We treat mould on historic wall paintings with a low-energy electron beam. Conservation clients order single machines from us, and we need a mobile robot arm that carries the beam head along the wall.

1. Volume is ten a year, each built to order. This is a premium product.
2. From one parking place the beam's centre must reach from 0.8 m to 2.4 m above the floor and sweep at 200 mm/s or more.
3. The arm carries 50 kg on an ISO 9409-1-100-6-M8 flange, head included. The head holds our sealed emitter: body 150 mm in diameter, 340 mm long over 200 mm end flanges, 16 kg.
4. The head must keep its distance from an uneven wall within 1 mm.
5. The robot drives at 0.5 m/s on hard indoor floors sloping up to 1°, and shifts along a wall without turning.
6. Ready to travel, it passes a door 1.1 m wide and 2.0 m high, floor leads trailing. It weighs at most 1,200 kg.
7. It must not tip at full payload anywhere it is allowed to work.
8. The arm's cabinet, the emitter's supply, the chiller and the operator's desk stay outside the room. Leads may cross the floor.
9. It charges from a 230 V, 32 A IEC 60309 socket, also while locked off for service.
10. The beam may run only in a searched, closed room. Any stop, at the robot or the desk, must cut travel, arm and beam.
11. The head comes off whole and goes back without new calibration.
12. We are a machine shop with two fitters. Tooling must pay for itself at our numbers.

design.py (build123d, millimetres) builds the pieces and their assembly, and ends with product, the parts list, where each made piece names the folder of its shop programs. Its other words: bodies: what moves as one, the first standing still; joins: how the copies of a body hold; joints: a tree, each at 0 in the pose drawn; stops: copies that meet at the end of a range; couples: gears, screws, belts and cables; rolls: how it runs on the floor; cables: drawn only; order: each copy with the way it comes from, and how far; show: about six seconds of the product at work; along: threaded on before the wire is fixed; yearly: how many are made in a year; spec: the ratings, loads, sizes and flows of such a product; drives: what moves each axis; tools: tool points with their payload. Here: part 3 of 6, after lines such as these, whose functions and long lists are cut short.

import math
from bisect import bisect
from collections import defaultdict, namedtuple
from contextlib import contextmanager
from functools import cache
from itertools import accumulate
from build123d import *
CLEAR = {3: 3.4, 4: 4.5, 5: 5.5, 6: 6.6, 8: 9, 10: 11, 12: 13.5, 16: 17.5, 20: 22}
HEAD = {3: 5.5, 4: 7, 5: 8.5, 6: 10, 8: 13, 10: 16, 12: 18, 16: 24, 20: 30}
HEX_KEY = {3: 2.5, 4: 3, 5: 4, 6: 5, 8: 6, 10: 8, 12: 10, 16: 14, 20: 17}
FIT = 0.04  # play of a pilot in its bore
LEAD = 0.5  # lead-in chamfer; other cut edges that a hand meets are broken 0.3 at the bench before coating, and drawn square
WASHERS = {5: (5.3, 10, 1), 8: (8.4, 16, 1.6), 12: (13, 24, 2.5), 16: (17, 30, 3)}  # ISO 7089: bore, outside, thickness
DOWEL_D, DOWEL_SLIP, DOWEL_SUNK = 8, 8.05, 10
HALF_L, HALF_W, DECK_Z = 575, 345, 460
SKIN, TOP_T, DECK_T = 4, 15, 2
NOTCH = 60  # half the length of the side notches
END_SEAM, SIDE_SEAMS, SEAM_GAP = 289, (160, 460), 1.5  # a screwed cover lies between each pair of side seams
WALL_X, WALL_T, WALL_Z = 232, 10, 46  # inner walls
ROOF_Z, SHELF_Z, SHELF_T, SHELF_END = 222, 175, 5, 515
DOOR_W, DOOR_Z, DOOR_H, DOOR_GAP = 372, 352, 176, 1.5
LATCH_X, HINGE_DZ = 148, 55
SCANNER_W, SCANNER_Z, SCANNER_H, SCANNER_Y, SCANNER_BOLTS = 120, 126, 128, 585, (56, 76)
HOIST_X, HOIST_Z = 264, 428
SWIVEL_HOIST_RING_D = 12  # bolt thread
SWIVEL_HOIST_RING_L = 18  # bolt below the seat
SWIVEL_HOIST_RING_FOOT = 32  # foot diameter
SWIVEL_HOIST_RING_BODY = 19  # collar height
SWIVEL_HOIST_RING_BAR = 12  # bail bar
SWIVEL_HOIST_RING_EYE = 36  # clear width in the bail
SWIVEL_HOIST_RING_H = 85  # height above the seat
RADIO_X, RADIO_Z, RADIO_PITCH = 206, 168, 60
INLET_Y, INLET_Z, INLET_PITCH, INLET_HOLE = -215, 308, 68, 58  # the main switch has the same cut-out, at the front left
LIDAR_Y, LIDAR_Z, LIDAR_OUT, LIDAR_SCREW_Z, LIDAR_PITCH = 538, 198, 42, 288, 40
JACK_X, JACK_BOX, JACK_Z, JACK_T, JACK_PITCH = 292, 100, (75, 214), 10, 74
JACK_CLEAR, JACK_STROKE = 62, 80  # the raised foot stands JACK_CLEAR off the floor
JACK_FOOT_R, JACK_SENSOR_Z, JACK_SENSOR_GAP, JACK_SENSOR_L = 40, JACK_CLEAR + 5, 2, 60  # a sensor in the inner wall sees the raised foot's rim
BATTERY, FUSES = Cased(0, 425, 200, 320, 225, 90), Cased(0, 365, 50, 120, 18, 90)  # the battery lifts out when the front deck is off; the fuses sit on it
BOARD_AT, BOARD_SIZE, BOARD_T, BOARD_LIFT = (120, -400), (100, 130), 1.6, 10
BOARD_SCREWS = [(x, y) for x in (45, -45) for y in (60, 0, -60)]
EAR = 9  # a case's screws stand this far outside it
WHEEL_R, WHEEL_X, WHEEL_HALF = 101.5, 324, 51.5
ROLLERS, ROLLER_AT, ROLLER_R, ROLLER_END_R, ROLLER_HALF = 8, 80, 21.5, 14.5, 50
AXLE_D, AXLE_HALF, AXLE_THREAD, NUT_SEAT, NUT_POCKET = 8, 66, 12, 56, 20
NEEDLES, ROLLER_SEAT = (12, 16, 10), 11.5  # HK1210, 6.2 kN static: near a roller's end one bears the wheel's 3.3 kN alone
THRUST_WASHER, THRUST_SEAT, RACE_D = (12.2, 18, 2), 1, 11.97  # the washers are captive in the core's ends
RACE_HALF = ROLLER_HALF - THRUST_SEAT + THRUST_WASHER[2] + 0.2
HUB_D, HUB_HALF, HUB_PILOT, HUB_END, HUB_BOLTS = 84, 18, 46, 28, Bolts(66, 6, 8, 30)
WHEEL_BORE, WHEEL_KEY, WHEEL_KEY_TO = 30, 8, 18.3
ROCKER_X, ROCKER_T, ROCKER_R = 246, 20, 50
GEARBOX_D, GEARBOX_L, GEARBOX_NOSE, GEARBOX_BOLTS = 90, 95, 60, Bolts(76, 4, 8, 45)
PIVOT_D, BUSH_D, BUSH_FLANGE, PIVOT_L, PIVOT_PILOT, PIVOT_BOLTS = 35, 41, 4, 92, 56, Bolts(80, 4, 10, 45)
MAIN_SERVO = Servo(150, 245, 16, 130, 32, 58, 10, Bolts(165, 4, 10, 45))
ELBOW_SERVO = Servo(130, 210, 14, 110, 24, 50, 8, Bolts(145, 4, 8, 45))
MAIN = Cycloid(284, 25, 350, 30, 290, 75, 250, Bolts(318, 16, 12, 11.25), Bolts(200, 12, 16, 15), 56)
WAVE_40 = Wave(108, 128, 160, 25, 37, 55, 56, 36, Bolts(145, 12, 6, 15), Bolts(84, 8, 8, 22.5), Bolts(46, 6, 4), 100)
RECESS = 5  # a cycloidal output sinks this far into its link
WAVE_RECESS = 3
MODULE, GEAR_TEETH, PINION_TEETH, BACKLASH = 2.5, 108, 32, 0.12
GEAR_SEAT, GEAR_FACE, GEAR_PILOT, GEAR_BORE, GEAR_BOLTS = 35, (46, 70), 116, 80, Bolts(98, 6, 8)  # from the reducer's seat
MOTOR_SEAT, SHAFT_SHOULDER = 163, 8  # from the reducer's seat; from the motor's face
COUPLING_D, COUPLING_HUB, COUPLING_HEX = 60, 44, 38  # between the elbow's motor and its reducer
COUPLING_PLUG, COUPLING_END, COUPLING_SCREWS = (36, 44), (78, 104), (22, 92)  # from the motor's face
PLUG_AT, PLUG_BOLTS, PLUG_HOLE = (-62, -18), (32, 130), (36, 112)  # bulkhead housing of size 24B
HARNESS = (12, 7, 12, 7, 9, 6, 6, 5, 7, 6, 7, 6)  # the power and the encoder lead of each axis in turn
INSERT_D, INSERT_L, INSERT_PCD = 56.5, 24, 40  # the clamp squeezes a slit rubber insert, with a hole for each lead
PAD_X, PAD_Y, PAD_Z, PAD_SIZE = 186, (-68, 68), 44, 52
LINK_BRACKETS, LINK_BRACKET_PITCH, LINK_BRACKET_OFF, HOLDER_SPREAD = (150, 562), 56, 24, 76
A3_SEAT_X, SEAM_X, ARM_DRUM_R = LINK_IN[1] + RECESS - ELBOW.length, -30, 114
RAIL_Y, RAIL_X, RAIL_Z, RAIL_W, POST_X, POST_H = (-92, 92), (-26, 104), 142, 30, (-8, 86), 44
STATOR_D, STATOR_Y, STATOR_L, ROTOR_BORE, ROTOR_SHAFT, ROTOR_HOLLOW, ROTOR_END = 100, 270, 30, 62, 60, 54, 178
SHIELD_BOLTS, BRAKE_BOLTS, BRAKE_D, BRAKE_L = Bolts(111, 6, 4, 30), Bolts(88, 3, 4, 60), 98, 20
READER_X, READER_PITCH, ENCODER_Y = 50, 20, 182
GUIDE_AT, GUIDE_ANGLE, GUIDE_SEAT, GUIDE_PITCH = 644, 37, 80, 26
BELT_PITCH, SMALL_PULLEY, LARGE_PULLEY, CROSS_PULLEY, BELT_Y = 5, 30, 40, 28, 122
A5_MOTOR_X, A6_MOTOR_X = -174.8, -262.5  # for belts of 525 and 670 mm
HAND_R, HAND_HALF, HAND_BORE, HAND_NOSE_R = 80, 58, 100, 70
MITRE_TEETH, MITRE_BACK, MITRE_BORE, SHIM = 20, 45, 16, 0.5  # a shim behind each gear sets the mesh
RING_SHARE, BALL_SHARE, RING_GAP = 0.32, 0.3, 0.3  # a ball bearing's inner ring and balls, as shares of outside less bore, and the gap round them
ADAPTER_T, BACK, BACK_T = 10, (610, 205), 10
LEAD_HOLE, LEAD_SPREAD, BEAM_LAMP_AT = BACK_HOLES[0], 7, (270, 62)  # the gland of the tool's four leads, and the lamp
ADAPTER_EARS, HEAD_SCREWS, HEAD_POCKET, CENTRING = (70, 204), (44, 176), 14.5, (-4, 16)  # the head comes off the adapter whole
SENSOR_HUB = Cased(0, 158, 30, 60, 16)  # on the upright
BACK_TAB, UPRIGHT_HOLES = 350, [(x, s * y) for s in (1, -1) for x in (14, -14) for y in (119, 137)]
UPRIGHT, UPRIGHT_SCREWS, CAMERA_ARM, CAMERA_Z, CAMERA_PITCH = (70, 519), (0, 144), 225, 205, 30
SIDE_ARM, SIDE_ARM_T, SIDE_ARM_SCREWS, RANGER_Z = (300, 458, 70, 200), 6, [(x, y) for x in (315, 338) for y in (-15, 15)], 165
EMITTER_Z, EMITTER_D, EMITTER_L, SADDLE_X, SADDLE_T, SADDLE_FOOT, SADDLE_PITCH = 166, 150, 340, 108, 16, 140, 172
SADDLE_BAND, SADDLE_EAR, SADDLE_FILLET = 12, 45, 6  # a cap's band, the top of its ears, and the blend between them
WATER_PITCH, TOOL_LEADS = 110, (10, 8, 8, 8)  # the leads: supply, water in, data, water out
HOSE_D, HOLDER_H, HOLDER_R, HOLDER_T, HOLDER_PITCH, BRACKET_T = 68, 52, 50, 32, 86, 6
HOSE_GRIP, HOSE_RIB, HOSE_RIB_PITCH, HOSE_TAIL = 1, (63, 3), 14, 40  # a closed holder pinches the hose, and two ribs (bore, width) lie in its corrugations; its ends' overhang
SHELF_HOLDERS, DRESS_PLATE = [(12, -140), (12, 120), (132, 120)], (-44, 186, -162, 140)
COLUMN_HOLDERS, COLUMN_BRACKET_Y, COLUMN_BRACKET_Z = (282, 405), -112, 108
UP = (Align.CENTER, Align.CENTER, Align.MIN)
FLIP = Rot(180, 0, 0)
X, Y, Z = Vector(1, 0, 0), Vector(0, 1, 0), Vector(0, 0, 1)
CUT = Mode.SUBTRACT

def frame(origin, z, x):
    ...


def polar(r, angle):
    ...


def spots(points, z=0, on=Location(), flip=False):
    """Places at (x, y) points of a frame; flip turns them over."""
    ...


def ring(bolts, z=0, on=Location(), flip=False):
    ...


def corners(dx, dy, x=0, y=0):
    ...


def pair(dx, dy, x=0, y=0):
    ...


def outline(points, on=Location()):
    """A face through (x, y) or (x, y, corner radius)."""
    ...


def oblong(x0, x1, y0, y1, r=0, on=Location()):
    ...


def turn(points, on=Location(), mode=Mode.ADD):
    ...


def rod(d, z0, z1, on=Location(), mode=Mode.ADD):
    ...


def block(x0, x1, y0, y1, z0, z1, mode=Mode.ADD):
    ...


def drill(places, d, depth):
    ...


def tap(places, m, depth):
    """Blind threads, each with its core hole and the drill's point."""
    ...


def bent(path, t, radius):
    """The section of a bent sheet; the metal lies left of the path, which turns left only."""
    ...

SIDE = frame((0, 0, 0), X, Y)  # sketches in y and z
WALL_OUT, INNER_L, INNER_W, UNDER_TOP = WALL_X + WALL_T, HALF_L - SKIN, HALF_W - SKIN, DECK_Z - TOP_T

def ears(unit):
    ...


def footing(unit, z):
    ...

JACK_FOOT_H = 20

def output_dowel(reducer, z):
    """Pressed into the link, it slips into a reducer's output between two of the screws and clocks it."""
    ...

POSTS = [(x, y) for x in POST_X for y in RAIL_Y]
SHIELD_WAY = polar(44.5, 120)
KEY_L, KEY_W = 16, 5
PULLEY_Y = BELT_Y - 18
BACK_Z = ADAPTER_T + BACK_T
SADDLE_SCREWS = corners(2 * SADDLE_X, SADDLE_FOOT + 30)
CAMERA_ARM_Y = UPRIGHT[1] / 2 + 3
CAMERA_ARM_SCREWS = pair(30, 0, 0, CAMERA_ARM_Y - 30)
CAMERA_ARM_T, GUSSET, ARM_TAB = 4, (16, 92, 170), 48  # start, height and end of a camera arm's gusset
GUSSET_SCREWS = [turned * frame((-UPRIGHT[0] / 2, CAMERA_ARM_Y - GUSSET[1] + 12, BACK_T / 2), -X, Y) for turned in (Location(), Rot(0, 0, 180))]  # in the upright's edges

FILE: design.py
def make_upright():
    with BuildPart() as bar:
        with BuildSketch():
            RectangleRounded(*UPRIGHT, 2)
            Circle(20, mode=CUT)
        extrude(amount=BACK_T)
        drill(spots(corners(*HEAD_SCREWS), BACK_T), CLEAR[8], BACK_T)
        drill(spots(pair(*UPRIGHT_SCREWS) + UPRIGHT_HOLES, BACK_T), CLEAR[6], BACK_T)
        drill(spots([(x, s * y) for s in (1, -1) for x, y in CAMERA_ARM_SCREWS], BACK_T), 6, BACK_T)
        drill(spots(ears(SENSOR_HUB), 0, footing(SENSOR_HUB, BACK_T)), 5, BACK_T)
        tap(GUSSET_SCREWS, 4, 10)
    return bar.part


def make_camera_arm():
    """X across, Y forward from the upright, Z inward from the outer face; the gusset's ear is screwed to the upright's edge."""
    half, t = UPRIGHT[0] / 2, CAMERA_ARM_T
    start, high, end = GUSSET
    with BuildPart() as arm:
        extrude(frame((0, start, 0), -Y, X) * bent([(-half - t, high), (-half - t, 0), (0, 0)], t, t), end - start, dir=Y)
        extrude(outline([(start + 12, high), (end, 22), (end, high)], SIDE), half + t, both=True, mode=CUT)
        block(-half - t, -half, -BACK_T - 3, start, high - 24, high)
        extrude(frame((t - half, 0, 0), X, Y) * bent([(0, ARM_TAB), (0, 0), (CAMERA_ARM, 0)], t, t), 2 * half - t, dir=X)
        drill([frame((-half, -BACK_T / 2, high - 12), X, Y)], CLEAR[4], t)
        drill([frame((x, t, CAMERA_ARM_Y - y), Y, X) for x, y in CAMERA_ARM_SCREWS], CLEAR[6], t)
        drill(spots(pair(CAMERA_PITCH, 0, 0, CAMERA_Z - BACK_Z - BACK_T), t), CLEAR[4], t)
    return arm.part


def make_side_arm():
    """X outward, Y forward from the back plate."""
    start, end, wide, reach = SIDE_ARM
    with BuildPart() as arm:
        extrude(Pos(0, 0, -wide / 2) * bent([(start, 0), (end, 0), (end, reach)], SIDE_ARM_T, 10), wide)
        drill([frame((x, SIDE_ARM_T, z), Y, X) for x, z in SIDE_ARM_SCREWS], CLEAR[6], SIDE_ARM_T)
        drill([frame((end, RANGER_Z, z), X, Y) for z, _ in pair(CAMERA_PITCH, 0)], CLEAR[4], SIDE_ARM_T)
    return arm.part


SADDLE_PIN = frame((0, -EMITTER_D / 2, SADDLE_T / 2), Y, X)  # a dowel here sets the beam's direction
SADDLE_CAP_SCREWS = [frame((x, SADDLE_EAR, SADDLE_T / 2), Y, X) for x, _ in pair(SADDLE_PITCH, 0)]


def make_saddle():
    """X across, Y forward from the emitter's axis."""
    foot, half = BACK_Z - EMITTER_Z, SADDLE_PITCH / 2 + 11
    with BuildPart() as saddle:
        with BuildSketch():
            add(outline([(-half, foot), (half, foot), (half, -1), (-half, -1)]))
            Circle(EMITTER_D / 2, mode=CUT)
            add(oblong(-66, 66, foot + 14, -EMITTER_D / 2 - 14, 10), mode=CUT)
        extrude(amount=SADDLE_T)
        tap([frame((y, foot, SADDLE_T / 2), -Y, X) for _, y in SADDLE_SCREWS[:2]], 8, 18)
        tap([frame((x, -1, SADDLE_T / 2), Y, X) for x, _ in pair(SADDLE_PITCH, 0)], 6, 16)
        drill([SADDLE_PIN * Pos(0, 0, 1)], DOWEL_D, 16)
    return saddle.part


def make_saddle_cap():
    half = SADDLE_PITCH / 2 + 11
    with BuildPart() as cap:
        with BuildSketch() as section:
            Circle(EMITTER_D / 2 + SADDLE_BAND)
            add(oblong(-half, half, 1, SADDLE_EAR))
            add(oblong(-half, half, -half, 1), mode=CUT)
            fillet(section.vertices().filter_by_position(Axis.Y, SADDLE_EAR - 1, SADDLE_EAR + 1).sort_by(Axis.X)[1:-1], SADDLE_FILLET)
            Circle(EMITTER_D / 2, mode=CUT)
        extrude(amount=SADDLE_T)
        drill(SADDLE_CAP_SCREWS, CLEAR[6], SADDLE_EAR)
    return cap.part


# ---------------------------------------------------------------- dress pack

HOLDER_EAR = 18
HOLDER_AXIS = frame((0, 0, HOLDER_H), -Y, X)


def hose_bore():
    r, (rib, width) = (HOSE_D - HOSE_GRIP) / 2, HOSE_RIB
    ribs = [(x, s * HOSE_RIB_PITCH / 2 + dz) for s in (-1, 1) for x, dz in ((r, -width / 2), (rib / 2, -width / 2), (rib / 2, width / 2), (r, width / 2))]
    turn([(0, -HOLDER_T), (r, -HOLDER_T), *ribs, (r, HOLDER_T), (0, HOLDER_T)], HOLDER_AXIS, CUT)


def make_holder_base():
    with BuildPart() as base:
        extrude(oblong(-HOLDER_R, HOLDER_R, -HOLDER_T / 2, HOLDER_T / 2, 4), HOLDER_H)
        hose_bore()
        drill(spots(pair(HOLDER_PITCH, 0), HOLDER_H), CLEAR[5], HOLDER_H)
    return base.part


def make_holder_cap():
    with BuildPart() as cap:
        rod(2 * HOLDER_R, -HOLDER_T / 2, HOLDER_T / 2, HOLDER_AXIS)
        fillet(cap.edges().filter_by(GeomType.CIRCLE), 4)
        hose_bore()
        split(bisect_by=Plane.XY.offset(HOLDER_H))
        drill(spots(pair(HOLDER_PITCH, 0), HOLDER_H + HOLDER_R), CLEAR[5], HOLDER_R)
        for s in (1, -1):
            block(s * (HOLDER_PITCH / 2 - 5), s * HOLDER_R, -5, 5, HOLDER_H + HOLDER_EAR, HOLDER_H + HOLDER_R, CUT)
    return cap.part


def make_guide_ring():
    with BuildPart() as guide:
        rod(94, -9, 9, HOLDER_AXIS)
        fillet(guide.edges().filter_by(GeomType.CIRCLE), 3)
        block(-21, 21, -9, 9, 0, 14)
        extrude(oblong(-54, 54, -8, 8, 3, HOLDER_AXIS), 6, both=True)  # a lug on each side
        rod(74, -10, 10, HOLDER_AXIS, CUT)
        drill(spots(pair(GUIDE_PITCH, 0), 30), 10, 24)
        drill(spots(pair(GUIDE_PITCH, 0), 2 * HOLDER_H), CLEAR[5], 2 * HOLDER_H)
    return guide.part


def holder_screws(x, y):
    return pair(HOLDER_PITCH, 0, x, y)


def make_link_bracket():
    with BuildPart() as bracket:
        with BuildSketch():
            RectangleRounded(2 * (HOLDER_SPREAD + HOLDER_R + 4), 70, 5)
        extrude(amount=BRACKET_T)
        drill(spots(holder_screws(HOLDER_SPREAD, 0) + holder_screws(-HOLDER_SPREAD, 0), BRACKET_T), 5, BRACKET_T)
        drill(spots(pair(LINK_BRACKET_PITCH, 0, 0, LINK_BRACKET_OFF), BRACKET_T), CLEAR[8], BRACKET_T)
    return bracket.part


def make_dress_plate():
    with BuildPart() as plate:
        extrude(oblong(*DRESS_PLATE, 6), BRACKET_T)
        drill(spots(POSTS, BRACKET_T), CLEAR[8], BRACKET_T)
        drill(spots([p for at in SHELF_HOLDERS for p in holder_screws(*at)], BRACKET_T), 5, BRACKET_T)
    return plate.part


def make_post():
    with BuildPart() as post:
        turn([(CLEAR[8] / 2, 0), (7, 0, LEAD), (7, POST_H, LEAD), (CLEAR[8] / 2, POST_H)])
    return post.part


def make_column_bracket():
    """In the column's frame."""
    y0, y1, end = COLUMN_BRACKET_Y - 30, PAD_Y[1] + 26, COLUMN_HOLDERS[1] + HOLDER_R + 6
    with BuildPart() as bracket:
        extrude(frame((0, y0, 0), -Y, X) * bent([(end, COLUMN_BRACKET_Z), (PAD_X, COLUMN_BRACKET_Z), (PAD_X, PAD_Z - 26)], BRACKET_T, BRACKET_T), y1 - y0, dir=Y)
        block(PAD_X, end, COLUMN_BRACKET_Y + 30, y1, PAD_Z + 26, COLUMN_BRACKET_Z, CUT)
        drill(spots([(y, PAD_Z) for y in PAD_Y], PAD_X + BRACKET_T, SIDE), CLEAR[12], BRACKET_T)
        drill(spots([p for x in COLUMN_HOLDERS for p in holder_screws(x, COLUMN_BRACKET_Y)], COLUMN_BRACKET_Z), 5, BRACKET_T)
    return bracket.part


def make_brake_board():
    with BuildPart() as board:
        Box(*BOARD_SIZE, BOARD_T, align=UP)
        drill(spots(BOARD_SCREWS, BOARD_T), 3.2, BOARD_T)
    return board.part


# ---------------------------------------------------------------- bought: fasteners, bearings, seals

def hex_socket(across, top, depth):
    extrude(outline([polar(across / math.sqrt(3), 60 * k) for k in range(6)], Pos(0, 0, top)), -depth, mode=CUT)


def make_screw(m, length):
    """ISO 4762."""
    with BuildPart() as screw:
        turn([(0, -length), (m / 2, -length, m / 14), (m / 2, 0), (HEAD[m] / 2, 0), (HEAD[m] / 2, m, m / 10), (0, m)])
        hex_socket(HEX_KEY[m], m, 0.55 * m)
    return screw.part


def make_button_screw(m, length):
    """ISO 7380."""
    with BuildPart() as screw:
        turn([(0, -length), (m / 2, -length, m / 14), (m / 2, 0), (0.95 * m, 0), (0.95 * m, 0.08 * m), (0.75 * m, 0.36 * m), (0.4 * m, 0.55 * m), (0, 0.55 * m)])
        hex_socket(0.6 * m, 0.55 * m, 0.33 * m)
    return screw.part


def make_set_screw(m, length):
    """ISO 4026."""
    with BuildPart() as screw:
        rod(m, -length, 0)
        hex_socket(m / 2, 0, 0.46 * m)
    return screw.part


def make_nut(m, across, high):
    with BuildPart() as nut:
        extrude(outline([polar(across / math.sqrt(3), 60 * k + 30) for k in range(6)]), high)
        rod(m, 0, high, mode=CUT)
    return nut.part


def make_lock_nut():
    """ISO 7040 M8."""
    with BuildPart() as nut:
        add(make_nut(8, 13, 6.8))
        turn([(4, 6.8), (6.1, 6.8), (5.2, 9.2), (4, 9.2)])
    return nut.part


def make_ring(bore, outside, high):
    with BuildPart() as tube:
        turn([(bore / 2, 0), (outside / 2, 0), (outside / 2, high), (bore / 2, high)])
    return tube.part


def make_inner_ring(bore, outside, width):
    """With the row of balls, drawn as one ring."""
    with BuildPart() as inner:
        add(make_ring(bore, bore + RING_SHARE * (outside - bore), width))
        with Locations((0, 0, width / 2)):
            Torus((bore + outside) / 4, BALL_SHARE * (outside - bore) / 2)
    return inner.part


def make_outer_ring(bore, outside, width):
    """With the deep groove by which the balls hold it."""
    with BuildPart() as outer:
        add(make_ring(bore + RING_SHARE * (outside - bore) + 2 * RING_GAP, outside, width))
        with Locations((0, 0, width / 2)):
            Torus((bore + outside) / 4, BALL_SHARE * (outside - bore) / 2 + RING_GAP, mode=CUT)
    return outer.part


def make_pin(d, length):
    with BuildPart() as pin:
        turn([(0, 0), (d / 2, 0, 0.8), (d / 2, length, 0.8), (0, length)])
    return pin.part


def make_key():
    with BuildPart() as key:
        with BuildSketch():
            SlotOverall(KEY_L - 0.1, KEY_W)
        extrude(amount=KEY_W)
    return key.part


def make_bush():
    with BuildPart() as bush:
        turn([(PIVOT_D / 2, -25), (BUSH_D / 2, -25, LEAD), (BUSH_D / 2, 0), (23.5, 0), (23.5, BUSH_FLANGE), (PIVOT_D / 2, BUSH_FLANGE)])
    return bush.part


def make_o_ring(bore, cord):
    with BuildPart() as seal:
        Torus((bore + cord) / 2, cord / 2)
    return seal.part


def make_shaft_seal(shaft, outside, high):
    lip, rim = shaft / 2 - 0.3, outside / 2 + 0.15
    with BuildPart() as seal:
        turn([(lip, 0), (lip + 3, 0), (lip + 3, high - 3), (rim - 2, high - 3), (rim - 2, 0), (rim, 0), (rim, high), (lip + 2, high), (lip, 3)])
    return seal.part


def make_grease_plug():
    with BuildPart() as plug:
        turn([(0, -8), (5, -8), (5, 0), (7, 0), (7, 3), (0, 3)])
        hex_socket(5, 3, 5)
    return plug.part


def make_standoff():
    with BuildPart() as post:
        extrude(outline([polar(3.1, 60 * k) for k in range(6)]), BOARD_LIFT)
        rod(3, -5, 0)
        rod(3, 3, BOARD_LIFT, mode=CUT)
    return post.part


# ---------------------------------------------------------------- bought: motors, reducers, gears

def keyed_shaft(d, z0, z1, key):
    rod(d - 0.02, z0, z1)
    block(0, d / 2 + min(3, 0.4 * key), 0.01 - key / 2, key / 2 - 0.01, z0 + 4, z1 - 3)


def make_servo_case(servo):
    """Z runs along the shaft from the flange's face; the plugs are on +X."""
    half, notch = servo.side / 2, servo.side / 2 - polar(servo.bolts.pcd / 2, 45)[0] + HEAD[servo.bolts.m] / 2 + 0.5
    with BuildPart() as case:
        with BuildSketch() as waist:
            Rectangle(servo.side - 2, servo.side - 2)
            with Locations(corners(servo.side, servo.side)):
                RectangleRounded(2 * notch, 2 * notch, HEAD[servo.bolts.m] / 2, mode=CUT)
        extrude(amount=-servo.length)
        chamfer(case.edges().group_by(Axis.Z)[0], 2)
        extrude(oblong(-half, half, -half, half, 6), -servo.flange)
        for z in (0.52, 0.86):  # seams of stator, brake and encoder
            with BuildSketch(Plane.XY.offset(-z * servo.length)):
                Rectangle(servo.side, servo.side)
                Rectangle(servo.side - 5, servo.side - 5, mode=CUT)
            extrude(amount=1.5, mode=CUT)
        rod(servo.spigot - FIT, 0, 3.5 if servo.side < 150 else 7)
        if servo is MAIN_SERVO:
            turn([(servo.spigot / 2 - 1.6, 2), (servo.spigot / 2, 2), (servo.spigot / 2, 4.8), (servo.spigot / 2 - 1.6, 4.8)], mode=CUT)
        if servo.side > 100:
            for y in (-20, 20):
                rod(26, half - 4, half + 26, frame((0, y, 38 - servo.length), X, Y))
                rod(24, 38 - servo.length, 100 - servo.length, Pos(half + 15, y))
        else:
            for y in (-16, 16):
                block(8, 28, y - 9, y + 9, -servo.length - 6, -servo.length)
        drill(ring(servo.bolts), CLEAR[servo.bolts.m], servo.flange)
        rod(servo.shaft + 6.6, -20, 8, mode=CUT)
        rod(0.5 * servo.side + 1, -0.5 * servo.length - 0.5, -19.5, mode=CUT)
    return case.part


def make_servo_rotor(servo, shoulder):
    with BuildPart() as rotor:
        rod(0.5 * servo.side, -0.5 * servo.length, -20)
        rod(servo.shaft + 6, -20, shoulder)
        keyed_shaft(servo.shaft, shoulder, servo.reach, servo.key)
        if servo is MAIN_SERVO:
            rod(10, servo.reach - 24, servo.reach, mode=CUT)
    return rotor.part


O_RING_Z, CARRIER_Z = -12, 12


def make_cycloid_case(gear):
    """Z runs from the flange's seat to the output."""
    pilot, bore = (gear.spigot - FIT) / 2, gear.output / 2 + 0.4
    inlet = (GEAR_PILOT if gear is MAIN else 44) / 2 + 0.4
    with BuildPart() as case:
        turn([(inlet, -gear.sunk), (pilot, -gear.sunk, 1), (pilot, O_RING_Z - 2), (pilot - 2.3, O_RING_Z - 2), (pilot - 2.3, O_RING_Z + 2), (pilot, O_RING_Z + 2), (pilot, 0), (gear.od / 2, 0, 1), (gear.od / 2, gear.flange + gear.case_bolts.m + 2, 2),
              (gear.body / 2, gear.flange + gear.case_bolts.m + 2), (gear.body / 2, gear.length - RECESS - 2, 1), (bore, gear.length - RECESS - 2), (bore, CARRIER_Z - 0.4), (inlet, CARRIER_Z - 0.4)])
        m = gear.case_bolts.m
        drill(ring(gear.case_bolts, gear.flange), CLEAR[m], gear.flange)
        with BuildSketch(Plane.XY.offset(gear.flange)):  # pockets for the screw heads, open to the rim
            with PolarLocations(gear.case_bolts.pcd / 2 + 10, gear.case_bolts.count, gear.case_bolts.start):
                SlotCenterToCenter(20, HEAD[m] + 1.5)
        extrude(amount=m + 2, mode=CUT)
    return case.part


def make_cycloid_output(gear):
    with BuildPart() as carrier:
        turn([(GEAR_BORE / 2 if gear is MAIN else 0, CARRIER_Z), ((gear.output - FIT) / 2, CARRIER_Z), ((gear.output - FIT) / 2, gear.length, 1), (GEAR_BORE / 2 if gear is MAIN else 0, gear.length)])
        drill(ring(gear.output_bolts, gear.length), gear.output_bolts.m, 2 * gear.output_bolts.m)
        drill([output_dowel(gear, gear.length)], DOWEL_SLIP, DOWEL_SUNK + 1)
    return carrier.part


def make_main_input():
    with BuildPart() as shaft:
        turn([(GEAR_BORE / 2, -GEAR_SEAT), ((GEAR_PILOT - FIT) / 2, -GEAR_SEAT, LEAD), ((GEAR_PILOT - FIT) / 2, CARRIER_Z - 0.4), (GEAR_BORE / 2, CARRIER_Z - 0.4)])
        drill(ring(GEAR_BOLTS, -GEAR_SEAT, flip=True), 8, 20)
    return shaft.part


def make_elbow_input():
    """The reducer's input shaft, in its own bearings."""
    start, shoulder = (SEAM_X - A3_SEAT_X + z for z in COUPLING_END)
    with BuildPart() as shaft:
        rod(44, shoulder, CARRIER_Z - 0.4)
        keyed_shaft(ELBOW_SERVO.shaft, start, shoulder, ELBOW_SERVO.key)
    return shaft.part


COUPLING_TAPS = [frame((0, COUPLING_HUB / 2, z), Y, X) for z in COUPLING_SCREWS]


def coupling_bore(z0, z1, set_screw):
    rod(ELBOW_SERVO.shaft, z0, z1, mode=CUT)
    block(0, ELBOW_SERVO.shaft / 2 + 3.3, -ELBOW_SERVO.key / 2, ELBOW_SERVO.key / 2, z0, z1, CUT)
    drill([set_screw], 5, COUPLING_HUB / 2)


def make_coupling_hub():
    """Z runs from the motor's face; its hexagon plugs into the bellows."""
    start, end = COUPLING_PLUG
    with BuildPart() as hub:
        rod(COUPLING_HUB, SHAFT_SHOULDER, start)
        extrude(outline([polar((COUPLING_HEX - FIT) / math.sqrt(3), 60 * k) for k in range(6)], Pos(0, 0, start)), end - start)
        coupling_bore(SHAFT_SHOULDER, end, COUPLING_TAPS[0])
    return hub.part


def make_coupling_bellows():
    (start, plugged), (hub, end), r = COUPLING_PLUG, COUPLING_END, COUPLING_D / 2
    folds = [(r - 4 * (k % 2), plugged + 4 + 4 * k) for k in range(9)]
    with BuildPart() as bellows:
        turn([(0, start), (r, start, LEAD), *folds, (COUPLING_HUB / 2, folds[-1][1]), (COUPLING_HUB / 2, end, LEAD), (0, end)])
        hex_socket(COUPLING_HEX, plugged + 1, plugged + 1 - start)
        rod(COUPLING_D - 12, plugged + 1, hub - 1, mode=CUT)
        coupling_bore(hub - 1, end, COUPLING_TAPS[1])
    return bellows.part


def make_wave_case(gear):
    """Z runs from the output's face to the input."""
    pilot, end = (gear.case - FIT) / 2, gear.length - 6
    with BuildPart() as case:
        turn([(gear.output / 2 + 0.4, 5), (pilot, 5, 0.8), (pilot, gear.near), (gear.od / 2, gear.near, LEAD), (gear.od / 2, gear.far, LEAD), (pilot, gear.far), (pilot, end, 0.8),
              (gear.input / 2 + 0.4, end), (gear.input / 2 + 0.4, gear.near - 3.6), (gear.output / 2 + 0.4, gear.near - 3.6)])
        drill(ring(gear.case_bolts, gear.far), CLEAR[gear.case_bolts.m], gear.far - gear.near)
    return case.part


def make_wave_output(gear):
    with BuildPart() as output:
        turn([(gear.bore / 2, 0), ((gear.output - FIT) / 2, 0, LEAD), ((gear.output - FIT) / 2, gear.near - 4), (gear.bore / 2, gear.near - 4)])
        drill(ring(gear.output_bolts, 0, flip=True), gear.output_bolts.m, gear.near - 6)
    return output.part


def make_wave_input(gear):
    with BuildPart() as shaft:
        turn([(gear.bore / 2, gear.near - 3.6), ((gear.input - FIT) / 2, gear.near - 3.6), ((gear.input - FIT) / 2, gear.length, LEAD), (gear.bore / 2, gear.length)])
        drill(ring(gear.input_bolts, gear.length), gear.input_bolts.m, 9)
    return shaft.part


def make_stator():
    with BuildPart() as stator:
        turn([(38, -7), (46, -7, 2), (47, 0), (STATOR_D / 2 - 0.02, 0), (STATOR_D / 2 - 0.02, STATOR_L), (47, STATOR_L), (46, STATOR_L + 7, 2), (38, STATOR_L + 7)])
    return stator.part


def make_brake_body():
    with BuildPart() as brake:
        turn([(33, 0), (BRAKE_D / 2, 0), (BRAKE_D / 2, BRAKE_L), (33, BRAKE_L), (33, 12.3), (39.5, 12.3), (39.5, 7.7), (33, 7.7)])
        drill(ring(BRAKE_BOLTS, BRAKE_L), CLEAR[4], BRAKE_L)
        drill(ring(BRAKE_BOLTS, BRAKE_L), 7.5, 5)
        drill(spots([SHIELD_WAY], BRAKE_L), 7, BRAKE_L)
    return brake.part


def make_brake_disc():
    with BuildPart() as brake:
        turn([(ROTOR_SHAFT / 2 + 0.02, 2), (32.5, 2), (32.5, 8), (39, 8), (39, 12), (32.5, 12), (32.5, 18), (ROTOR_SHAFT / 2 + 0.02, 18)])
    return brake.part


def make_encoder_reader():
    with BuildPart() as reader:
        block(40.4, 55.5, -14, 14, 0, 12)
        drill(spots(pair(0, READER_PITCH, READER_X), 12), CLEAR[3], 12)
    return reader.part


def make_mitre_gear(hand):
    """Module 2.5, 20 curved teeth; the pitch cones meet at the origin."""
    cone, lean = MODULE * MITRE_TEETH / math.sqrt(2), math.sqrt(0.5)
    flank = [(2.5, -3.4), (1.82, 0), (0.8, MODULE)]
    tooth = Solid.make_loft([Rot(0, 0, hand * bow) * frame((k * cone * lean, 0, k * cone * lean), (1, 0, 1), Y) * Wire.make_polygon([(k * s * w, -k * h) for s in (1, -1) for w, h in flank[::s]])
                             for k, bow in ((0.7, 0), (0.85, 1), (1, 0))])
    with BuildPart() as gear:
        turn([(MITRE_BORE / 2, 19.2), (15.9, 19.2), (22.7, 27.3), (20, 30), (20, MITRE_BACK, LEAD), (MITRE_BORE / 2, MITRE_BACK)])
        with PolarLocations(0, MITRE_TEETH):
            add(tooth)
        block(0, MITRE_BORE / 2 + 2.3, -KEY_W / 2, KEY_W / 2, 0, MITRE_BACK, CUT)
        rod(5, 0, 21, frame((0, 0, MITRE_SCREW), Y, X), CUT)
    return gear.part


MITRE_SCREW, PULLEY_SCREW = MITRE_BACK - 6, 4.5
pitch_r = lambda teeth: teeth * BELT_PITCH / (2 * math.pi)


def pulley_rim(teeth, z, side, turned=0):
    """HTD 5M grooves for a 15 mm belt whose middle is at z, with a flange on one side; the mate has its flange on the other."""
    r = pitch_r(teeth) - 0.572
    rod(2 * r, z - 8.5, z + 8.5)
    groove = outline([(r + 0.3, -1.9), (r + 0.3, 1.9), (r - 2.16, 1.4, 1.1), (r - 2.16, -1.4, 1.1)], Pos(0, 0, z - 8.5))
    extrude([Rot(0, 0, turned + 360 * k / teeth) * groove for k in range(teeth)], 17, mode=CUT)
    rod(2 * r + 4.4, z + side * 8.5, z + side * 10)


def keyed_pulley(teeth, side, turned=0):
    middle = BELT_Y - PULLEY_Y
    with BuildPart() as pulley:
        pulley_rim(teeth, middle, side, turned)
        turn([(0, 0), (11, 0), (11, 1), (16.5, 1), (16.5, middle), (0, middle)])
        rod(MITRE_BORE, 0, 30, mode=CUT)
        block(0, MITRE_BORE / 2 + 2.3, -KEY_W / 2, KEY_W / 2, 0, 30, CUT)
        rod(5, 0, 17, frame((0, 0, PULLEY_SCREW), Y, X), CUT)
    return pulley.part


def make_small_pulley():
    return keyed_pulley(SMALL_PULLEY, 1)


def make_cross_pulley():
    return keyed_pulley(CROSS_PULLEY, -1, belt_turns(CROSS_PULLEY, -A6_MOTOR_X)[0])


A5_OUT = HAND_HALF - WAVE_RECESS
A5_INPUT_Y = A5_OUT + WAVE_40.length


def make_large_pulley():
    with BuildPart() as pulley:
        pulley_rim(LARGE_PULLEY, BELT_Y - A5_INPUT_Y, -1)
        rod(62, -3, 2)
        rod(WAVE_40.input, -3, 0, mode=CUT)
        rod(54, 6, 30, mode=CUT)
        rod(WAVE_40.bore, 0, 6, mode=CUT)
        drill(ring(WAVE_40.input_bolts, 6), CLEAR[4], 6)
    return pulley.part


def belt_run(teeth, span):
    """A belt from a pulley of that many teeth at the origin to a small one at x = span: its lean, straight and length."""
    r1, r2 = pitch_r(teeth), pitch_r(SMALL_PULLEY)
    lean = math.asin((r1 - r2) / span)
    return lean, span * math.cos(lean), 2 * span * math.cos(lean) + r1 * (math.pi + 2 * lean) + r2 * (math.pi - 2 * lean)


def belt_turns(teeth, span):
    """How far the two pulleys are turned to take the belt's teeth."""
    lean, run, _ = belt_run(teeth, span)
    top = math.pi / 2 - lean
    return math.degrees(top + BELT_PITCH / 2 / pitch_r(teeth)) % (360 / teeth), math.degrees(top - (BELT_PITCH / 2 - run) % BELT_PITCH / pitch_r(SMALL_PULLEY)) % (360 / SMALL_PULLEY)


def make_belt(teeth, span):
    r1, r2 = pitch_r(teeth), pitch_r(SMALL_PULLEY)
    lean, run, length = belt_run(teeth, span)
    wrap, top = r2 * (math.pi - 2 * lean), math.pi / 2 - lean

    def on_belt(s, h):
        if s < run:
            return (r1 + h) * math.cos(top) + s * math.cos(lean), (r1 + h) * math.sin(top) - s * math.sin(lean)
        if s < run + wrap:
            return span + (r2 + h) * math.cos(top - (s - run) / r2), (r2 + h) * math.sin(top - (s - run) / r2)
        if s < 2 * run + wrap:
            x, y = on_belt(2 * run + wrap - s - 1e-9, h)
            return x, -y
        return (r1 + h) * math.cos(top + (length - s) / r1), (r1 + h) * math.sin(top + (length - s) / r1)

    count = round(length / BELT_PITCH)
    inside = [on_belt((k + 0.5) * length / count + u, h) for k in range(count) for u, h in ((-1.7, -0.55), (-0.8, -2.45), (0.8, -2.45), (1.7, -0.55))]
    back = [on_belt(s, 1.17) for s in (0, run, run + wrap / 2, run + wrap, 2 * run + wrap, (length + 2 * run + wrap) / 2)]
    with BuildPart() as belt:
        with BuildLine() as loop:
            Line(back[0], back[1])
            ThreePointArc(*back[1:4])
            Line(back[3], back[4])
            ThreePointArc(back[4], back[5], back[0])
        extrude(Face(loop.wire(), [Wire.make_polygon(inside)]), 7.5, dir=Z, both=True)
    return belt.part


HUB_SEAT = WHEEL_X - HUB_END - ROCKER_X
WHEEL_SHAFT_END = HUB_SEAT + 2 * HUB_END - 0.5


def make_gearmotor_case():
    with BuildPart() as case:
        turn([(0, -GEARBOX_L), (GEARBOX_D / 2, -GEARBOX_L, 4), (GEARBOX_D / 2, 0, 1), ((GEARBOX_NOSE - FIT) / 2, 0), ((GEARBOX_NOSE - FIT) / 2, 43, 2), (0, 43)])
        extrude(oblong(-30, 30, -30, 30, 9, Pos(0, 0, -GEARBOX_L)), -125)
        block(28, 44, -16, 16, -200, -165)
        drill(ring(GEARBOX_BOLTS), 8, 18)
        rod(40.6, -30.3, 43, mode=CUT)
    return case.part


def make_gearmotor_output():
    with BuildPart() as shaft:
        rod(40, -30, HUB_SEAT)
        keyed_shaft(WHEEL_BORE, HUB_SEAT, WHEEL_SHAFT_END, WHEEL_KEY)
        rod(10, WHEEL_SHAFT_END - 24, WHEEL_SHAFT_END, mode=CUT)
    return shaft.part


def make_jack_body():
    with BuildPart() as jack:
        extrude(oblong(-46, 46, -46, 46, 8), 12)
        turn([(0, -120), (30, -120, 2), (30, 0), (36, 0), (36, 60), (40, 60), (40, 85), (34, 85), (34, 165, 3), (22, 165), (22, 180, 3), (0, 180)])
        drill(spots(corners(JACK_PITCH, JACK_PITCH), 12), CLEAR[8], 12)
        rod(40.4, -120, 50, mode=CUT)
    return jack.part


RAM_END = JACK_CLEAR + JACK_FOOT_H - JACK_Z[1] - JACK_T


def make_jack_ram():
    with BuildPart() as ram:
        rod(40, RAM_END, 50)
        rod(8, RAM_END, RAM_END + 20, mode=CUT)
    return ram.part


# ---------------------------------------------------------------- bought: electrics, sensors, fittings

def make_case(unit, fins=0, rows=1):
    """A cased unit on a foot plate, with rows of terminals on top."""
    x, y = unit.length / 2, unit.width / 2
    with BuildPart() as case:
        extrude(oblong(-x, x, -y, y, 3), unit.height)
        block(-x + 3, x - 3, -y - 2 * EAR + 2, y + 2 * EAR - 2, 0, 3)
        drill(spots(ears(unit), 3), CLEAR[5], 3)
        block(-8 * rows, 8 * rows, 10 - y, y - 10, unit.height, unit.height + 12)
        for k in range(fins):
            z = 12 + k * (unit.height - 20) / fins
            block(x - 10, x, -y, y, z, z + 5, CUT)
    return case.part


FUSE_SCREWS = spots(ears(FUSES), BATTERY.height, Pos(FUSES.y - BATTERY.y, 0))


def make_battery():
    with BuildPart() as battery:
        add(make_case(BATTERY))
        drill(FUSE_SCREWS, 5, 8)
    return battery.part


def make_scanner():
    with BuildPart() as scanner:
        extrude(oblong(-52, 52, -52, 54, 16), 22)
        extrude(oblong(-50, 50, -50, 52, 26, Pos(0, 0, 22)), 34)
        turn([(0, 56), (42, 56), (40, 64), (33, 64), (38, 104), (41, 104), (41, 118, 4), (0, 118)])
        extrude(oblong(-53, 53, -53, 55, 0, Pos(0, 0, 13)) - oblong(-51, 51, -51, 53, 15, Pos(0, 0, 13)), 1.5, mode=CUT)  # the seam above its foot
        drill(spots(corners(*SCANNER_BOLTS), flip=True), 5, 10)
    return scanner.part


def make_lidar():
    with BuildPart() as lidar:
        extrude(oblong(-30, 30, -30, 30, 6), 40)
        turn([(0, 40), (26, 40), (26, 46), (24, 46), (19, 84, 2), (0, 84)])
        block(29, 30, -14, 14, 24, 34, CUT)  # its status window
        drill(spots(pair(0, LIDAR_PITCH), flip=True), 4, 8)
    return lidar.part


def make_radio():
    with BuildPart() as radio:
        extrude(oblong(-24, 24, -43, 43, 4), 24)
        fillet(radio.edges().group_by(Axis.Z)[-1], 3)
        rod(10, 40, 51, frame((0, 0, 13), Y, X))
        rod(6.3, 43, 51, frame((0, 0, 13), Y, X), CUT)
        drill(spots(pair(0, RADIO_PITCH), flip=True), 4, 9)
    return radio.part


def make_aerial():
    with BuildPart() as aerial:
        turn([(0, -7), (3.15, -7), (3.15, 0), (5.5, 0), (5.5, 24), (3.5, 107, 1.5), (0, 107)])
    return aerial.part


def make_stop_body():
    with BuildPart() as button:
        turn([(0, -44), (10, -44), (10, -14), (11, -14), (11, 0), (14.7, 0), (14.7, 11, 1), (9.2, 11), (9.2, 0), (0, 0)])
    return button.part


def make_stop_head():
    with BuildPart() as head:
        turn([(0, 5), (9, 5), (9, 20), (20, 20, 1.5), (20, 34), (0, 34)])
        fillet(head.edges().group_by(Axis.Z)[-1], 7)
    return head.part


def make_reset_head():
    with BuildPart() as head:
        turn([(0, 3), (9, 3), (9, 14, 1), (0, 14)])
    return head.part


def make_beam_key():
    with BuildPart() as key:
        rod(18.3, 0, 12)
        extrude(oblong(-11, 11, 11, 36, 5, SIDE), 1.2, both=True)
    return key.part


def make_main_switch():
    with BuildPart() as switch:
        extrude(oblong(-43, 43, -43, 43, 6), 8)
        rod(INLET_HOLE - 2, -45, 0)
        rod(14.1, -20, 8, mode=CUT)
        drill(spots(corners(INLET_PITCH, INLET_PITCH), 8), CLEAR[4], 8)
    return switch.part


def make_main_handle():
    with BuildPart() as handle:
        rod(14, -20, 8)
        rod(52, 8, 16)
        extrude(oblong(-7, 7, -26, 38, 5, Pos(0, 0, 16)), 18)
        drill([frame((7, 28, 25), X, Y)], 8, 14)  # takes a padlock
    return handle.part


def make_lamp():
    with BuildPart() as lamp:
        turn([(0, -30), (10, -30), (10, -14), (11, -14), (11, 0), (25, 0), (25, 10), (24, 10), (23, 38), (0, 38)])
        fillet(lamp.edges().group_by(Axis.Z)[-1], 8)
    return lamp.part


def make_corner_sensor():
    with BuildPart() as sensor:
        extrude(oblong(-20, 20, -15, 15, 3), 10)
        rod(16, 10, 16)
        rod(12, -24, 0)
    return sensor.part


def make_jack_sensor():
    """Its face is z = 0."""
    with BuildPart() as sensor:
        turn([(0, 0), (6, 0, LEAD), (6, JACK_SENSOR_L - 15), (5, JACK_SENSOR_L - 15), (5, JACK_SENSOR_L, 1), (0, JACK_SENSOR_L)])
    return sensor.part


def make_inlet():
    with BuildPart() as inlet:
        extrude(oblong(-43, 43, -43, 43, 6), 8)
        turn([(0, -30), (28, -30), (28, 0), (36, 0), (35, 48), (28.2, 48), (28.2, 10), (0, 10)])
        block(-8, 8, 34, 42, 32, 40)  # the coupler's lid hooks behind this lug
        block(-3.2, 3.2, -31.2, -27, 10, 48, CUT)
        drill(spots(corners(INLET_PITCH, INLET_PITCH), 8), CLEAR[4], 8)
    return inlet.part


def make_mains_plug():
    with BuildPart() as plug:
        turn([(0, 10), (28.2, 10), (28.2, 48), (36, 48), (36, 62), (32, 66), (30, 125), (20, 150), (16, 150), (16, 172, 2), (0, 172)])
        extrude(outline([(50, 30), (70, 30), (66, 44), (12, 66), (8, 60), (50, 42)], frame((0, 0, 0), -X, Z)), 26, both=True)  # the spring lid
        block(-8, 8, 36.5, 53, 26, 32)
        block(-3, 3, -31, -27, 10, 48)  # its key
    return plug.part


def make_grommet(hole, bore, panel):
    r = hole / 2
    with BuildPart() as grommet:
        turn([(bore / 2, -panel - 3), (r - 0.5, -panel - 3), (r + 0.6, -panel - 1), (r + 0.6, -panel), (r, -panel), (r, 0), (r + 2, 0), (r + 2, 2, 1), (bore / 2, 2)])
    return grommet.part


def make_earth_lug():
    with BuildPart() as lug:
        extrude(oblong(-5, 5, -20, 5, 4), 0.8)
        rod(5, 11, 20, frame((0, 0, 2.5), -Y, X))
        drill([Pos(0, 0, 0.8)], 5.3, 0.8)
    return lug.part

def make_gland():
    with BuildPart() as gland:
        extrude(outline([polar(15.5, 60 * k) for k in range(6)]), 6)
        turn([(0, -10), (11, -10), (11, 0), (12, 6), (12, 22, 3), (0, 22)])
        rod(8, -10, 22, mode=CUT)  # its seal, drawn shut on the cable
    return gland.part


def make_tool_gland():
    with BuildPart() as gland:
        extrude(outline([polar(20.8, 60 * k + 30) for k in range(6)]), 6)
        turn([(0, -18), (16, -18), (16, 0), (17.5, 6), (17.5, 28, 3), (0, 28)])
        for k, d in enumerate(TOOL_LEADS):
            rod(d, -18, 28, Pos(*polar(LEAD_SPREAD, 90 * k)), CUT)
    return gland.part


def make_arm_socket():
    half = PLUG_HOLE[1] / 2
    with BuildPart() as socket:
        extrude(oblong(-22, 22, -half - 14, half + 14, 4), 5)
        extrude(oblong(-21, 21, -half - 3, half + 3, 5), 28)
        extrude(oblong(-15, 15, 3 - half, half - 3, 3, Pos(0, 0, 28)), -18, mode=CUT)
        block(-17, 17, 1 - half, half - 1, -20, 0)
        drill(spots(corners(*PLUG_BOLTS), 5), CLEAR[4], 5)
    return socket.part


def make_arm_plug():
    half = PLUG_HOLE[1] / 2 + 4
    with BuildPart() as plug:
        loft([oblong(-22, 22, -half, half, 5, Pos(0, 0, 28)), oblong(-22, 22, -half, half, 5, Pos(0, 0, 52)), oblong(-22, 22, 18 - half, half - 18, 10, Pos(0, 0, 92))], ruled=True)
        extrude(oblong(-15, 15, 7 - half, half - 7, 3, Pos(0, 0, 28)), -18)
        turn([(0, 92), (21, 92), (21, 116, 3), (0, 116)])
        for y in (-1, 1):  # locking levers
            block(-11, 11, y * half, y * (half + 6), 16, 48)
    return plug.part


def make_data_socket():
    with BuildPart() as socket:
        extrude(outline([polar(15.5, 60 * k) for k in range(6)]), 6)
        turn([(0, -14), (11, -14), (11, 0), (11.5, 0), (11.5, 22, LEAD), (0, 22)])
    return socket.part


def make_data_plug():
    with BuildPart() as plug:
        turn([(0, 22), (11.5, 22), (11.5, 10), (14, 10), (14, 32, 1), (12, 32), (12, 64, 3), (0, 64)])
    return plug.part


def make_wrist_socket():
    with BuildPart() as socket:
        turn([(0, -10), (8, -10, 1), (8, 0), (6, 0), (6, 14, LEAD), (0, 14)])
    return socket.part


def make_wrist_plug():
    with BuildPart() as plug:
        turn([(0, 14), (6, 14), (6, 7), (8, 7), (8, 22), (7, 22), (7, 48, 2), (0, 48)])
    return plug.part


def make_swivel_hoist_ring_bolt():
    low = (Align.CENTER, Align.CENTER, Align.MIN)
    with BuildPart() as bolt:
        with Locations((0, 0, -SWIVEL_HOIST_RING_L)):
            Cylinder(SWIVEL_HOIST_RING_D / 2, SWIVEL_HOIST_RING_L, align=low)
        Cylinder(SWIVEL_HOIST_RING_FOOT / 2, 3, align=low)  # the bush's foot
        Cylinder(0.62 * SWIVEL_HOIST_RING_D, SWIVEL_HOIST_RING_BODY + 3.2, align=low)
        with BuildSketch(Plane.XY.offset(SWIVEL_HOIST_RING_BODY + 3.2)):
            RegularPolygon(0.75 * SWIVEL_HOIST_RING_D, 6, major_radius=False)
        extrude(amount=0.6 * SWIVEL_HOIST_RING_D)
    return bolt.part


def make_swivel_hoist_ring_collar():
    with BuildPart() as collar:
        with Locations((0, 0, 3.1 + SWIVEL_HOIST_RING_BODY / 2)):
            Cylinder(SWIVEL_HOIST_RING_FOOT / 2, SWIVEL_HOIST_RING_BODY)
            Box(SWIVEL_HOIST_RING_EYE - 1, 0.6 * SWIVEL_HOIST_RING_FOOT, SWIVEL_HOIST_RING_BODY)
            Cylinder(0.62 * SWIVEL_HOIST_RING_D + 0.15, SWIVEL_HOIST_RING_BODY, mode=Mode.SUBTRACT)
        with Locations(*[Location((s * SWIVEL_HOIST_RING_EYE / 2, 0, 3 + SWIVEL_HOIST_RING_BODY / 2), (0, 90, 0)) for s in (-1, 1)]):
            Cylinder(0.3 * SWIVEL_HOIST_RING_BAR + 0.15, SWIVEL_HOIST_RING_EYE - 1.24 * SWIVEL_HOIST_RING_D - 4, mode=Mode.SUBTRACT)
    return collar.part


def make_swivel_hoist_ring_bail():
    mid, pin = (SWIVEL_HOIST_RING_EYE + SWIVEL_HOIST_RING_BAR) / 2, 3 + SWIVEL_HOIST_RING_BODY / 2
    top = SWIVEL_HOIST_RING_H - mid - SWIVEL_HOIST_RING_BAR / 2
    with BuildPart() as bail:
        with Locations(Location((0, 0, top), (90, 0, 0))):
            Torus(mid, SWIVEL_HOIST_RING_BAR / 2)
        with Locations((0, 0, top)):
            Box(4 * mid, 2 * SWIVEL_HOIST_RING_BAR, 2 * mid, align=(Align.CENTER, Align.CENTER, Align.MAX), mode=Mode.SUBTRACT)
        with Locations((mid, 0, pin), (-mid, 0, pin)):
            Cylinder(SWIVEL_HOIST_RING_BAR / 2, top - pin, align=(Align.CENTER, Align.CENTER, Align.MIN))
            Sphere(SWIVEL_HOIST_RING_BAR / 2 + 0.4)
        with Locations(*[Location((s * SWIVEL_HOIST_RING_EYE / 2, 0, pin), (0, 90, 0)) for s in (-1, 1)]):
            Cylinder(0.3 * SWIVEL_HOIST_RING_BAR, SWIVEL_HOIST_RING_EYE - 1.24 * SWIVEL_HOIST_RING_D - 5)  # pins
    return bail.part


def make_hose_clamp(bore, high):
    """Two screws draw its halves together."""
    axis = frame((0, 0, high), -Y, X)
    with BuildPart() as clamp:
        rod(bore + 12, -12, 12, axis)
        block(-bore / 2 - 18, bore / 2 + 18, -12, 12, high - 4, high + 4)
        block(-bore, bore, -12, 12, high - 1, high + 1, CUT)
        with Locations(*spots(pair(bore + 24, 0), high + 4)):
            add(make_screw(6, 16))
        rod(18, 0, high - bore / 2 - 3)
        rod(8, -14, 0)
        rod(bore, -12, 12, axis, CUT)
    return clamp.part


INSERT_HOLES = [Rot(0, 0, 360 * (run - d / 2) / sum(HARNESS)) * Pos(INSERT_PCD / 2, 0) for d, run in zip(HARNESS, accumulate(HARNESS))]


def make_harness_insert():
    """Each lead is laid in through a slit; the collar bears on the clamp."""
    r, half = INSERT_D / 2, INSERT_L / 2
    with BuildPart() as insert:
        turn([(0, -half), (r, -half, 1), (r, half), (r + 3, half), (r + 3, half + 3), (0, half + 3)])
        for d, hole in zip(HARNESS, INSERT_HOLES):
            rod(d, -half, half + 3, hole, CUT)
            extrude(oblong(0, r, -0.1, 0.1, 0, hole), INSERT_L, both=True, mode=CUT)
    return insert.part


def make_latch_body():
    with BuildPart() as latch:
        with BuildSketch():
            with Locations((0, -14)):
                SlotOverall(90, 30, rotation=90)
        extrude(amount=7)
        chamfer(latch.edges().group_by(Axis.Z)[-1], 2)
        rod(22, -8, 0)
        rod(14.2, -8, 7, mode=CUT)
    return latch.part


def make_latch_cam():
    with BuildPart() as cam:
        grip = 2 * SKIN + 0.6  # door and stop, with room for their coat and their weld
        extrude(oblong(-12, 38, -10, 10, 6, Pos(0, 0, -grip)), -3)
        rod(14, -grip, 7)
        block(-1, 1, -5, 5, 2, 7, CUT)
    return cam.part


HINGE_R = 6


def make_hinge_pin():
    with BuildPart() as hinge:
        rod(2 * HINGE_R - 1, -20, 0)
        block(-14, -3, 0, HINGE_R, -20, 0)
        rod(6, 0, 16)
    return hinge.part


def make_hinge_socket():
    with BuildPart() as hinge:
        rod(2 * HINGE_R - 1, 0, 20)
        block(3, 14, 0, HINGE_R, 0, 20)
        rod(6.1, 0, 17, mode=CUT)
    return hinge.part


def make_emitter():
    """Its axis is Z; the beam leaves by the foil window on +Y."""
    r, half = EMITTER_D / 2, EMITTER_L / 2
    with BuildPart() as tube:
        turn([(0, -half), (100, -half, 2), (100, 22 - half, 2), (r, 22 - half), (r, half - 22), (100, half - 22, 2), (100, half, 2), (24, half), (24, half + 20, 3), (0, half + 20)])
        block(-32, 32, 50, r + 16, -88, 88)
        block(-18, 18, r + 12, r + 16, -75, 75, CUT)
        for x, _ in pair(WATER_PITCH, 0):
            rod(12, half, half + 20, Pos(x, 0))
        drill([frame((0, -r, SADDLE_X), -Y, X)], DOWEL_SLIP, DOWEL_SUNK + 1)
    return tube.part


def make_camera():
    """Hangs on its arm at z = 0, with a ring lens below it; a mirror at 45 degrees turns its view to +Y, along the beam."""
    with BuildPart() as camera:
        extrude(oblong(-22, 22, -24, 34, 3), 36)
        turn([(0, 36), (20, 36), (20, 50), (17, 50), (17, 72), (0, 72)])
        extrude(outline([(-19, 70), (19, 70), (19, 110), (15, 110), (-19, 76)], SIDE), 19, both=True)
        drill([frame((0, 19, 91), Y, X)], 28, 2)
        drill(spots(pair(CAMERA_PITCH, 0), flip=True), 4, 8)
    return camera.part


def make_ranger():
    with BuildPart() as ranger:
        extrude(oblong(-24, 24, -22, 30, 3), 22)
        block(-16, 16, 29, 30, 5, 17, CUT)
        drill(spots(pair(CAMERA_PITCH, 0), flip=True), 4, 8)
    return ranger.part


# ---------------------------------------------------------------- where each copy goes, in the order of assembly

PLACES, BODIES, JOINS, STEPS = defaultdict(list), defaultdict(list, frame=[]), [], [[]]
JOINTS, COUPLES, DRIVES, STOPS, WHEELS = [], [], [], [], []
HALF_TURN = Rot(0, 0, 180)
along = lambda place, axis=Z: (place * Pos(axis)).position - place.position
numbers = lambda vector: [round(v, 4) for v in vector]


def copies(piece, body, *places):
    names = [f"{piece}-{len(PLACES[piece]) + k + 1}" for k in range(len(places))]
    PLACES[piece] += places
    BODIES[body] += names
    return names


def step(names, way, travel, then=(), **more):
    """Its way out is travel along way, and then further straight moves."""
    moves = {"path": [numbers(move) for move in (way * travel, *then)]} if then else {"from": numbers(way), "travel": travel}
    STEPS[-1].append({"put": names, **moves, **more})
    return names


def put(piece, body, places, way=None, travel=60, **more):
    """Fits copies of a piece; they come along their own +Z unless a way is given."""
    places = places if isinstance(places, list) else [places]
    names = step(copies(piece, body, *places), way or along(places[0]), travel, **more)
    return names if len(names) > 1 else names[0]


def unit(place, way, travel, *parts):
    """Fits the parts (piece, body) or (piece, body, turn) of one bought unit together."""
    return step([copies(piece, body, place * Rot(0, 0, sum(turned)))[0] for piece, body, *turned in parts], way, travel)


def screws(m, length, body, places, kind="Screw", travel=0, **more):
    """Class 10.9, tightened to torque with medium thread-locker; earth screws go in dry."""
    return put(f"{kind} M{m}x{length}", body, places, travel=travel or length + 2, **more)


def washed_screws(m, length, body, places):
    """Hardened washers spread the heads' load on cast aluminium and over slots."""
    put(f"Washer M{m}", body, places, travel=10)
    screws(m, length, body, [place * Pos(0, 0, WASHERS[m][2]) for place in places])


def hoist_rings(places):
    """Each comes with its captive bolt, tightened to 100 N m; its bail lies toward -Y."""
    pins = Pos(0, 0, 3 + SWIVEL_HOIST_RING_BODY / 2)
    for place in places:
        folded = place * pins * Rot(90, 0, 0) * pins.inverse()
        step(copies("Hoist ring bolt", "frame", place) + copies("Hoist ring collar", "frame", place) + copies("Hoist ring", "frame", folded), along(place), 60)


def join(kind, first, *others):
    JOINS.extend([first, other, kind] for other in others)


@contextmanager
def group(name, way, travel):
    STEPS.append([])
    yield
    steps = STEPS.pop()
    STEPS[-1].append({"group": name, "steps": steps})
    step(["@" + name], way, travel)


def joint(name, on, place, kind="hinge", moves=None, **more):
    JOINTS.append({"name": name, "type": kind, "on": on, "moves": moves or name, "at": numbers(place.position), "axis": numbers(along(place)), **more})


def couple(follows, drive, ratio, between, **more):
    COUPLES.append({"follows": follows, "drive": drive, "between": between, **({"ratio": ratio} if ratio else {}), **more})


def drive(name, by, rated, peak, speed, **more):
    DRIVES.append({"joint": name, "by": by, "rated": rated, "peak": peak, "speed": speed, "brake": True, **more})


def bearing(size, place, way, travel, shaft_body, seat_body):
    return unit(place, way, travel, (f"Bearing {size} inner", shaft_body), (f"Bearing {size} outer", seat_body))


ENDS = [turned * frame((0, -HALF_L, 0), -Y, X) for turned in (Location(), HALF_TURN)]  # rear, front
FLANKS = {s: frame((s * HALF_W, 0, 0), s * X, s * Y) for s in (1, -1)}
SCANNER_SEATS = [turned * Pos(0, -SCANNER_Y, SCANNER_Z) * HALF_TURN for turned in (Location(), HALF_TURN)]
JACK_SENSORS = {s: frame((s * (JACK_X - JACK_FOOT_R - JACK_SENSOR_GAP), 0, JACK_SENSOR_Z), -s * X, Y) for s in (1, -1)}
on_flank = lambda s, y, z: FLANKS[s] * Pos(s * y, z)


def in_skin(s, e, x=HALF_W):
    """A sheet on side s whose outer face lies at x; its X runs toward end e."""
    return frame((s * (x - SKIN * (e == s)), 0, 0), e * X, e * Y)


def weld_frame():
    """MIG fillets, stitched, and dressed flush under the deck; the frame is powder coated afterwards, before the latches go in."""
    walls = [put("Inner wall", "frame", SIDE * Pos(0, 0, -WALL_OUT), -X)]
    inside = [put("Bulkhead", "frame", frame((0, y, 0), -Y, X), X, 20) for y in (-NOTCH, NOTCH + WALL_T)]
    inside += [put(piece, "frame", Pos(0, 0, SHELF_Z), X, 20) for piece in ("Rear shelf", "Front shelf")]
    walls.append(put("Inner wall", "frame", SIDE * Pos(0, 0, WALL_X), X))
    for wall in walls:
        join("weld", wall, *inside)
    join("weld", put("Top plate", "frame", Pos(0, 0, UNDER_TOP)), *walls)
    for wall, s, turned in zip(walls, (-1, 1), (HALF_TURN, Location())):
        plate = put("Jack plate", "frame", Pos(s * JACK_X, 0, JACK_Z[1]), s * X, 110)
        box = put("Jack box", "frame", Pos(s * JACK_X, 0, JACK_Z[0]), s * X, 110)
        notches = put("Notch plate", "frame", [turned * frame((0, y, 0), -Y, X) for y in (-NOTCH, NOTCH + SKIN)], s * X, 110)
        roofs = put("Well roof", "frame", [turned * Pos(0, 0, ROOF_Z), turned * Pos(0, 0, ROOF_Z + SKIN) * FLIP], s * X, 110)
        join("weld", wall, plate, box, *notches, *roofs)
        join("weld", plate, box, *notches)  # full fillets all round the jack's plate
        for e, roof, corner in zip((s, -s), roofs, ("Corner side plate", "Lidar side plate")):
            strips = put("Backing strip", "frame", [Pos(0, e * y) * in_skin(s, way, INNER_W) for y, way in zip(SIDE_SEAMS, (e, -e))], s * X)
            for piece, strip in zip(("Notch side plate", corner), strips):
                join("weld", put(piece, "frame", in_skin(s, e), s * X), "Top plate-1", roof, strip)
    for piece, end, scanner in zip(("Rear plate", "Front plate"), ENDS, SCANNER_SEATS):
        with group(piece.lower(), along(end), 80):
            plate = put(piece, "frame", end)
            join("weld", plate, put("Scanner shelf", "frame", scanner, along(end), 70), put("Door stop", "frame", end * Pos(DOOR_W / 2 + 5, DOOR_Z, -SKIN), -along(end)))
            pads = put("Hoist pad", "frame", spots(pair(2 * HOIST_X, 0, 0, HOIST_Z), -SKIN, end, True))
            wings = put("Corner plate", "frame", [end * Pos(0, 0, -SKIN), end * Rot(0, 180, 0)], along(end))
            join("weld", plate, *pads, *wings)
        join("weld", plate, "Top plate-1", *walls)
        join("weld", "Top plate-1", *pads, *wings)


def hang_door(name, end):
    door = end * Pos(0, DOOR_Z)
    hinges = [end * frame((-DOOR_W / 2, DOOR_Z + dz, HINGE_R), Y, X) for dz in (-HINGE_DZ, HINGE_DZ)]
    with group(name, along(end), 40):
        leaf = put("Door", name, door)
        for place in hinges:
            pin, socket = unit(place, along(end), 20, ("Hinge pin", "frame"), ("Hinge socket", name))
            join("weld", pin, "Rear plate-1" if end is ENDS[0] else "Front plate-1")
            join("weld", socket, leaf)
        latch = put("Latch body", name, door * Pos(LATCH_X, 0))
        put("Panel nut", name, door * Pos(LATCH_X, 0, -SKIN) * FLIP)
    cam = put("Latch cam", name + " latch", door * Pos(LATCH_X, 0), -along(end), 60, then=[along(end, X) * -60, Z * 150])
    joint(name + " latch", name, door * Pos(LATCH_X, 0), range=[0, 90], holds_by=[latch, cam])
    joint(name, "frame", hinges[0] * FLIP, range=[0, 120], after={name + " latch": 90}, holds_by="hand")
    STOPS.append({"joint": name, "at": 0, "between": [leaf, f"Door stop-{ENDS.index(end) + 1}"]})


def fit_roller(name, wheel, place):
    with group(name, along(place, X), 50):
        core = put("Roller core", name, place)
        tyre = put("Roller tyre", name, place, travel=2 * ROLLER_HALF + 2)  # it is injected round the core in its mould
        join("overmould", tyre, core)
        for end in (place, place * FLIP):
            join("press", core, put("Needle bearing", name, end * Pos(0, 0, ROLLER_HALF - ROLLER_SEAT), travel=14))
            join("press", core, put("Thrust washer", name, end * Pos(0, 0, ROLLER_HALF - THRUST_SEAT), travel=5))
        put("Roller spacer", wheel, place, travel=2 * RACE_HALF + 2)
    put("Roller axle", wheel, place, travel=2 * AXLE_HALF)
    joint(name, wheel, place)
    return tyre
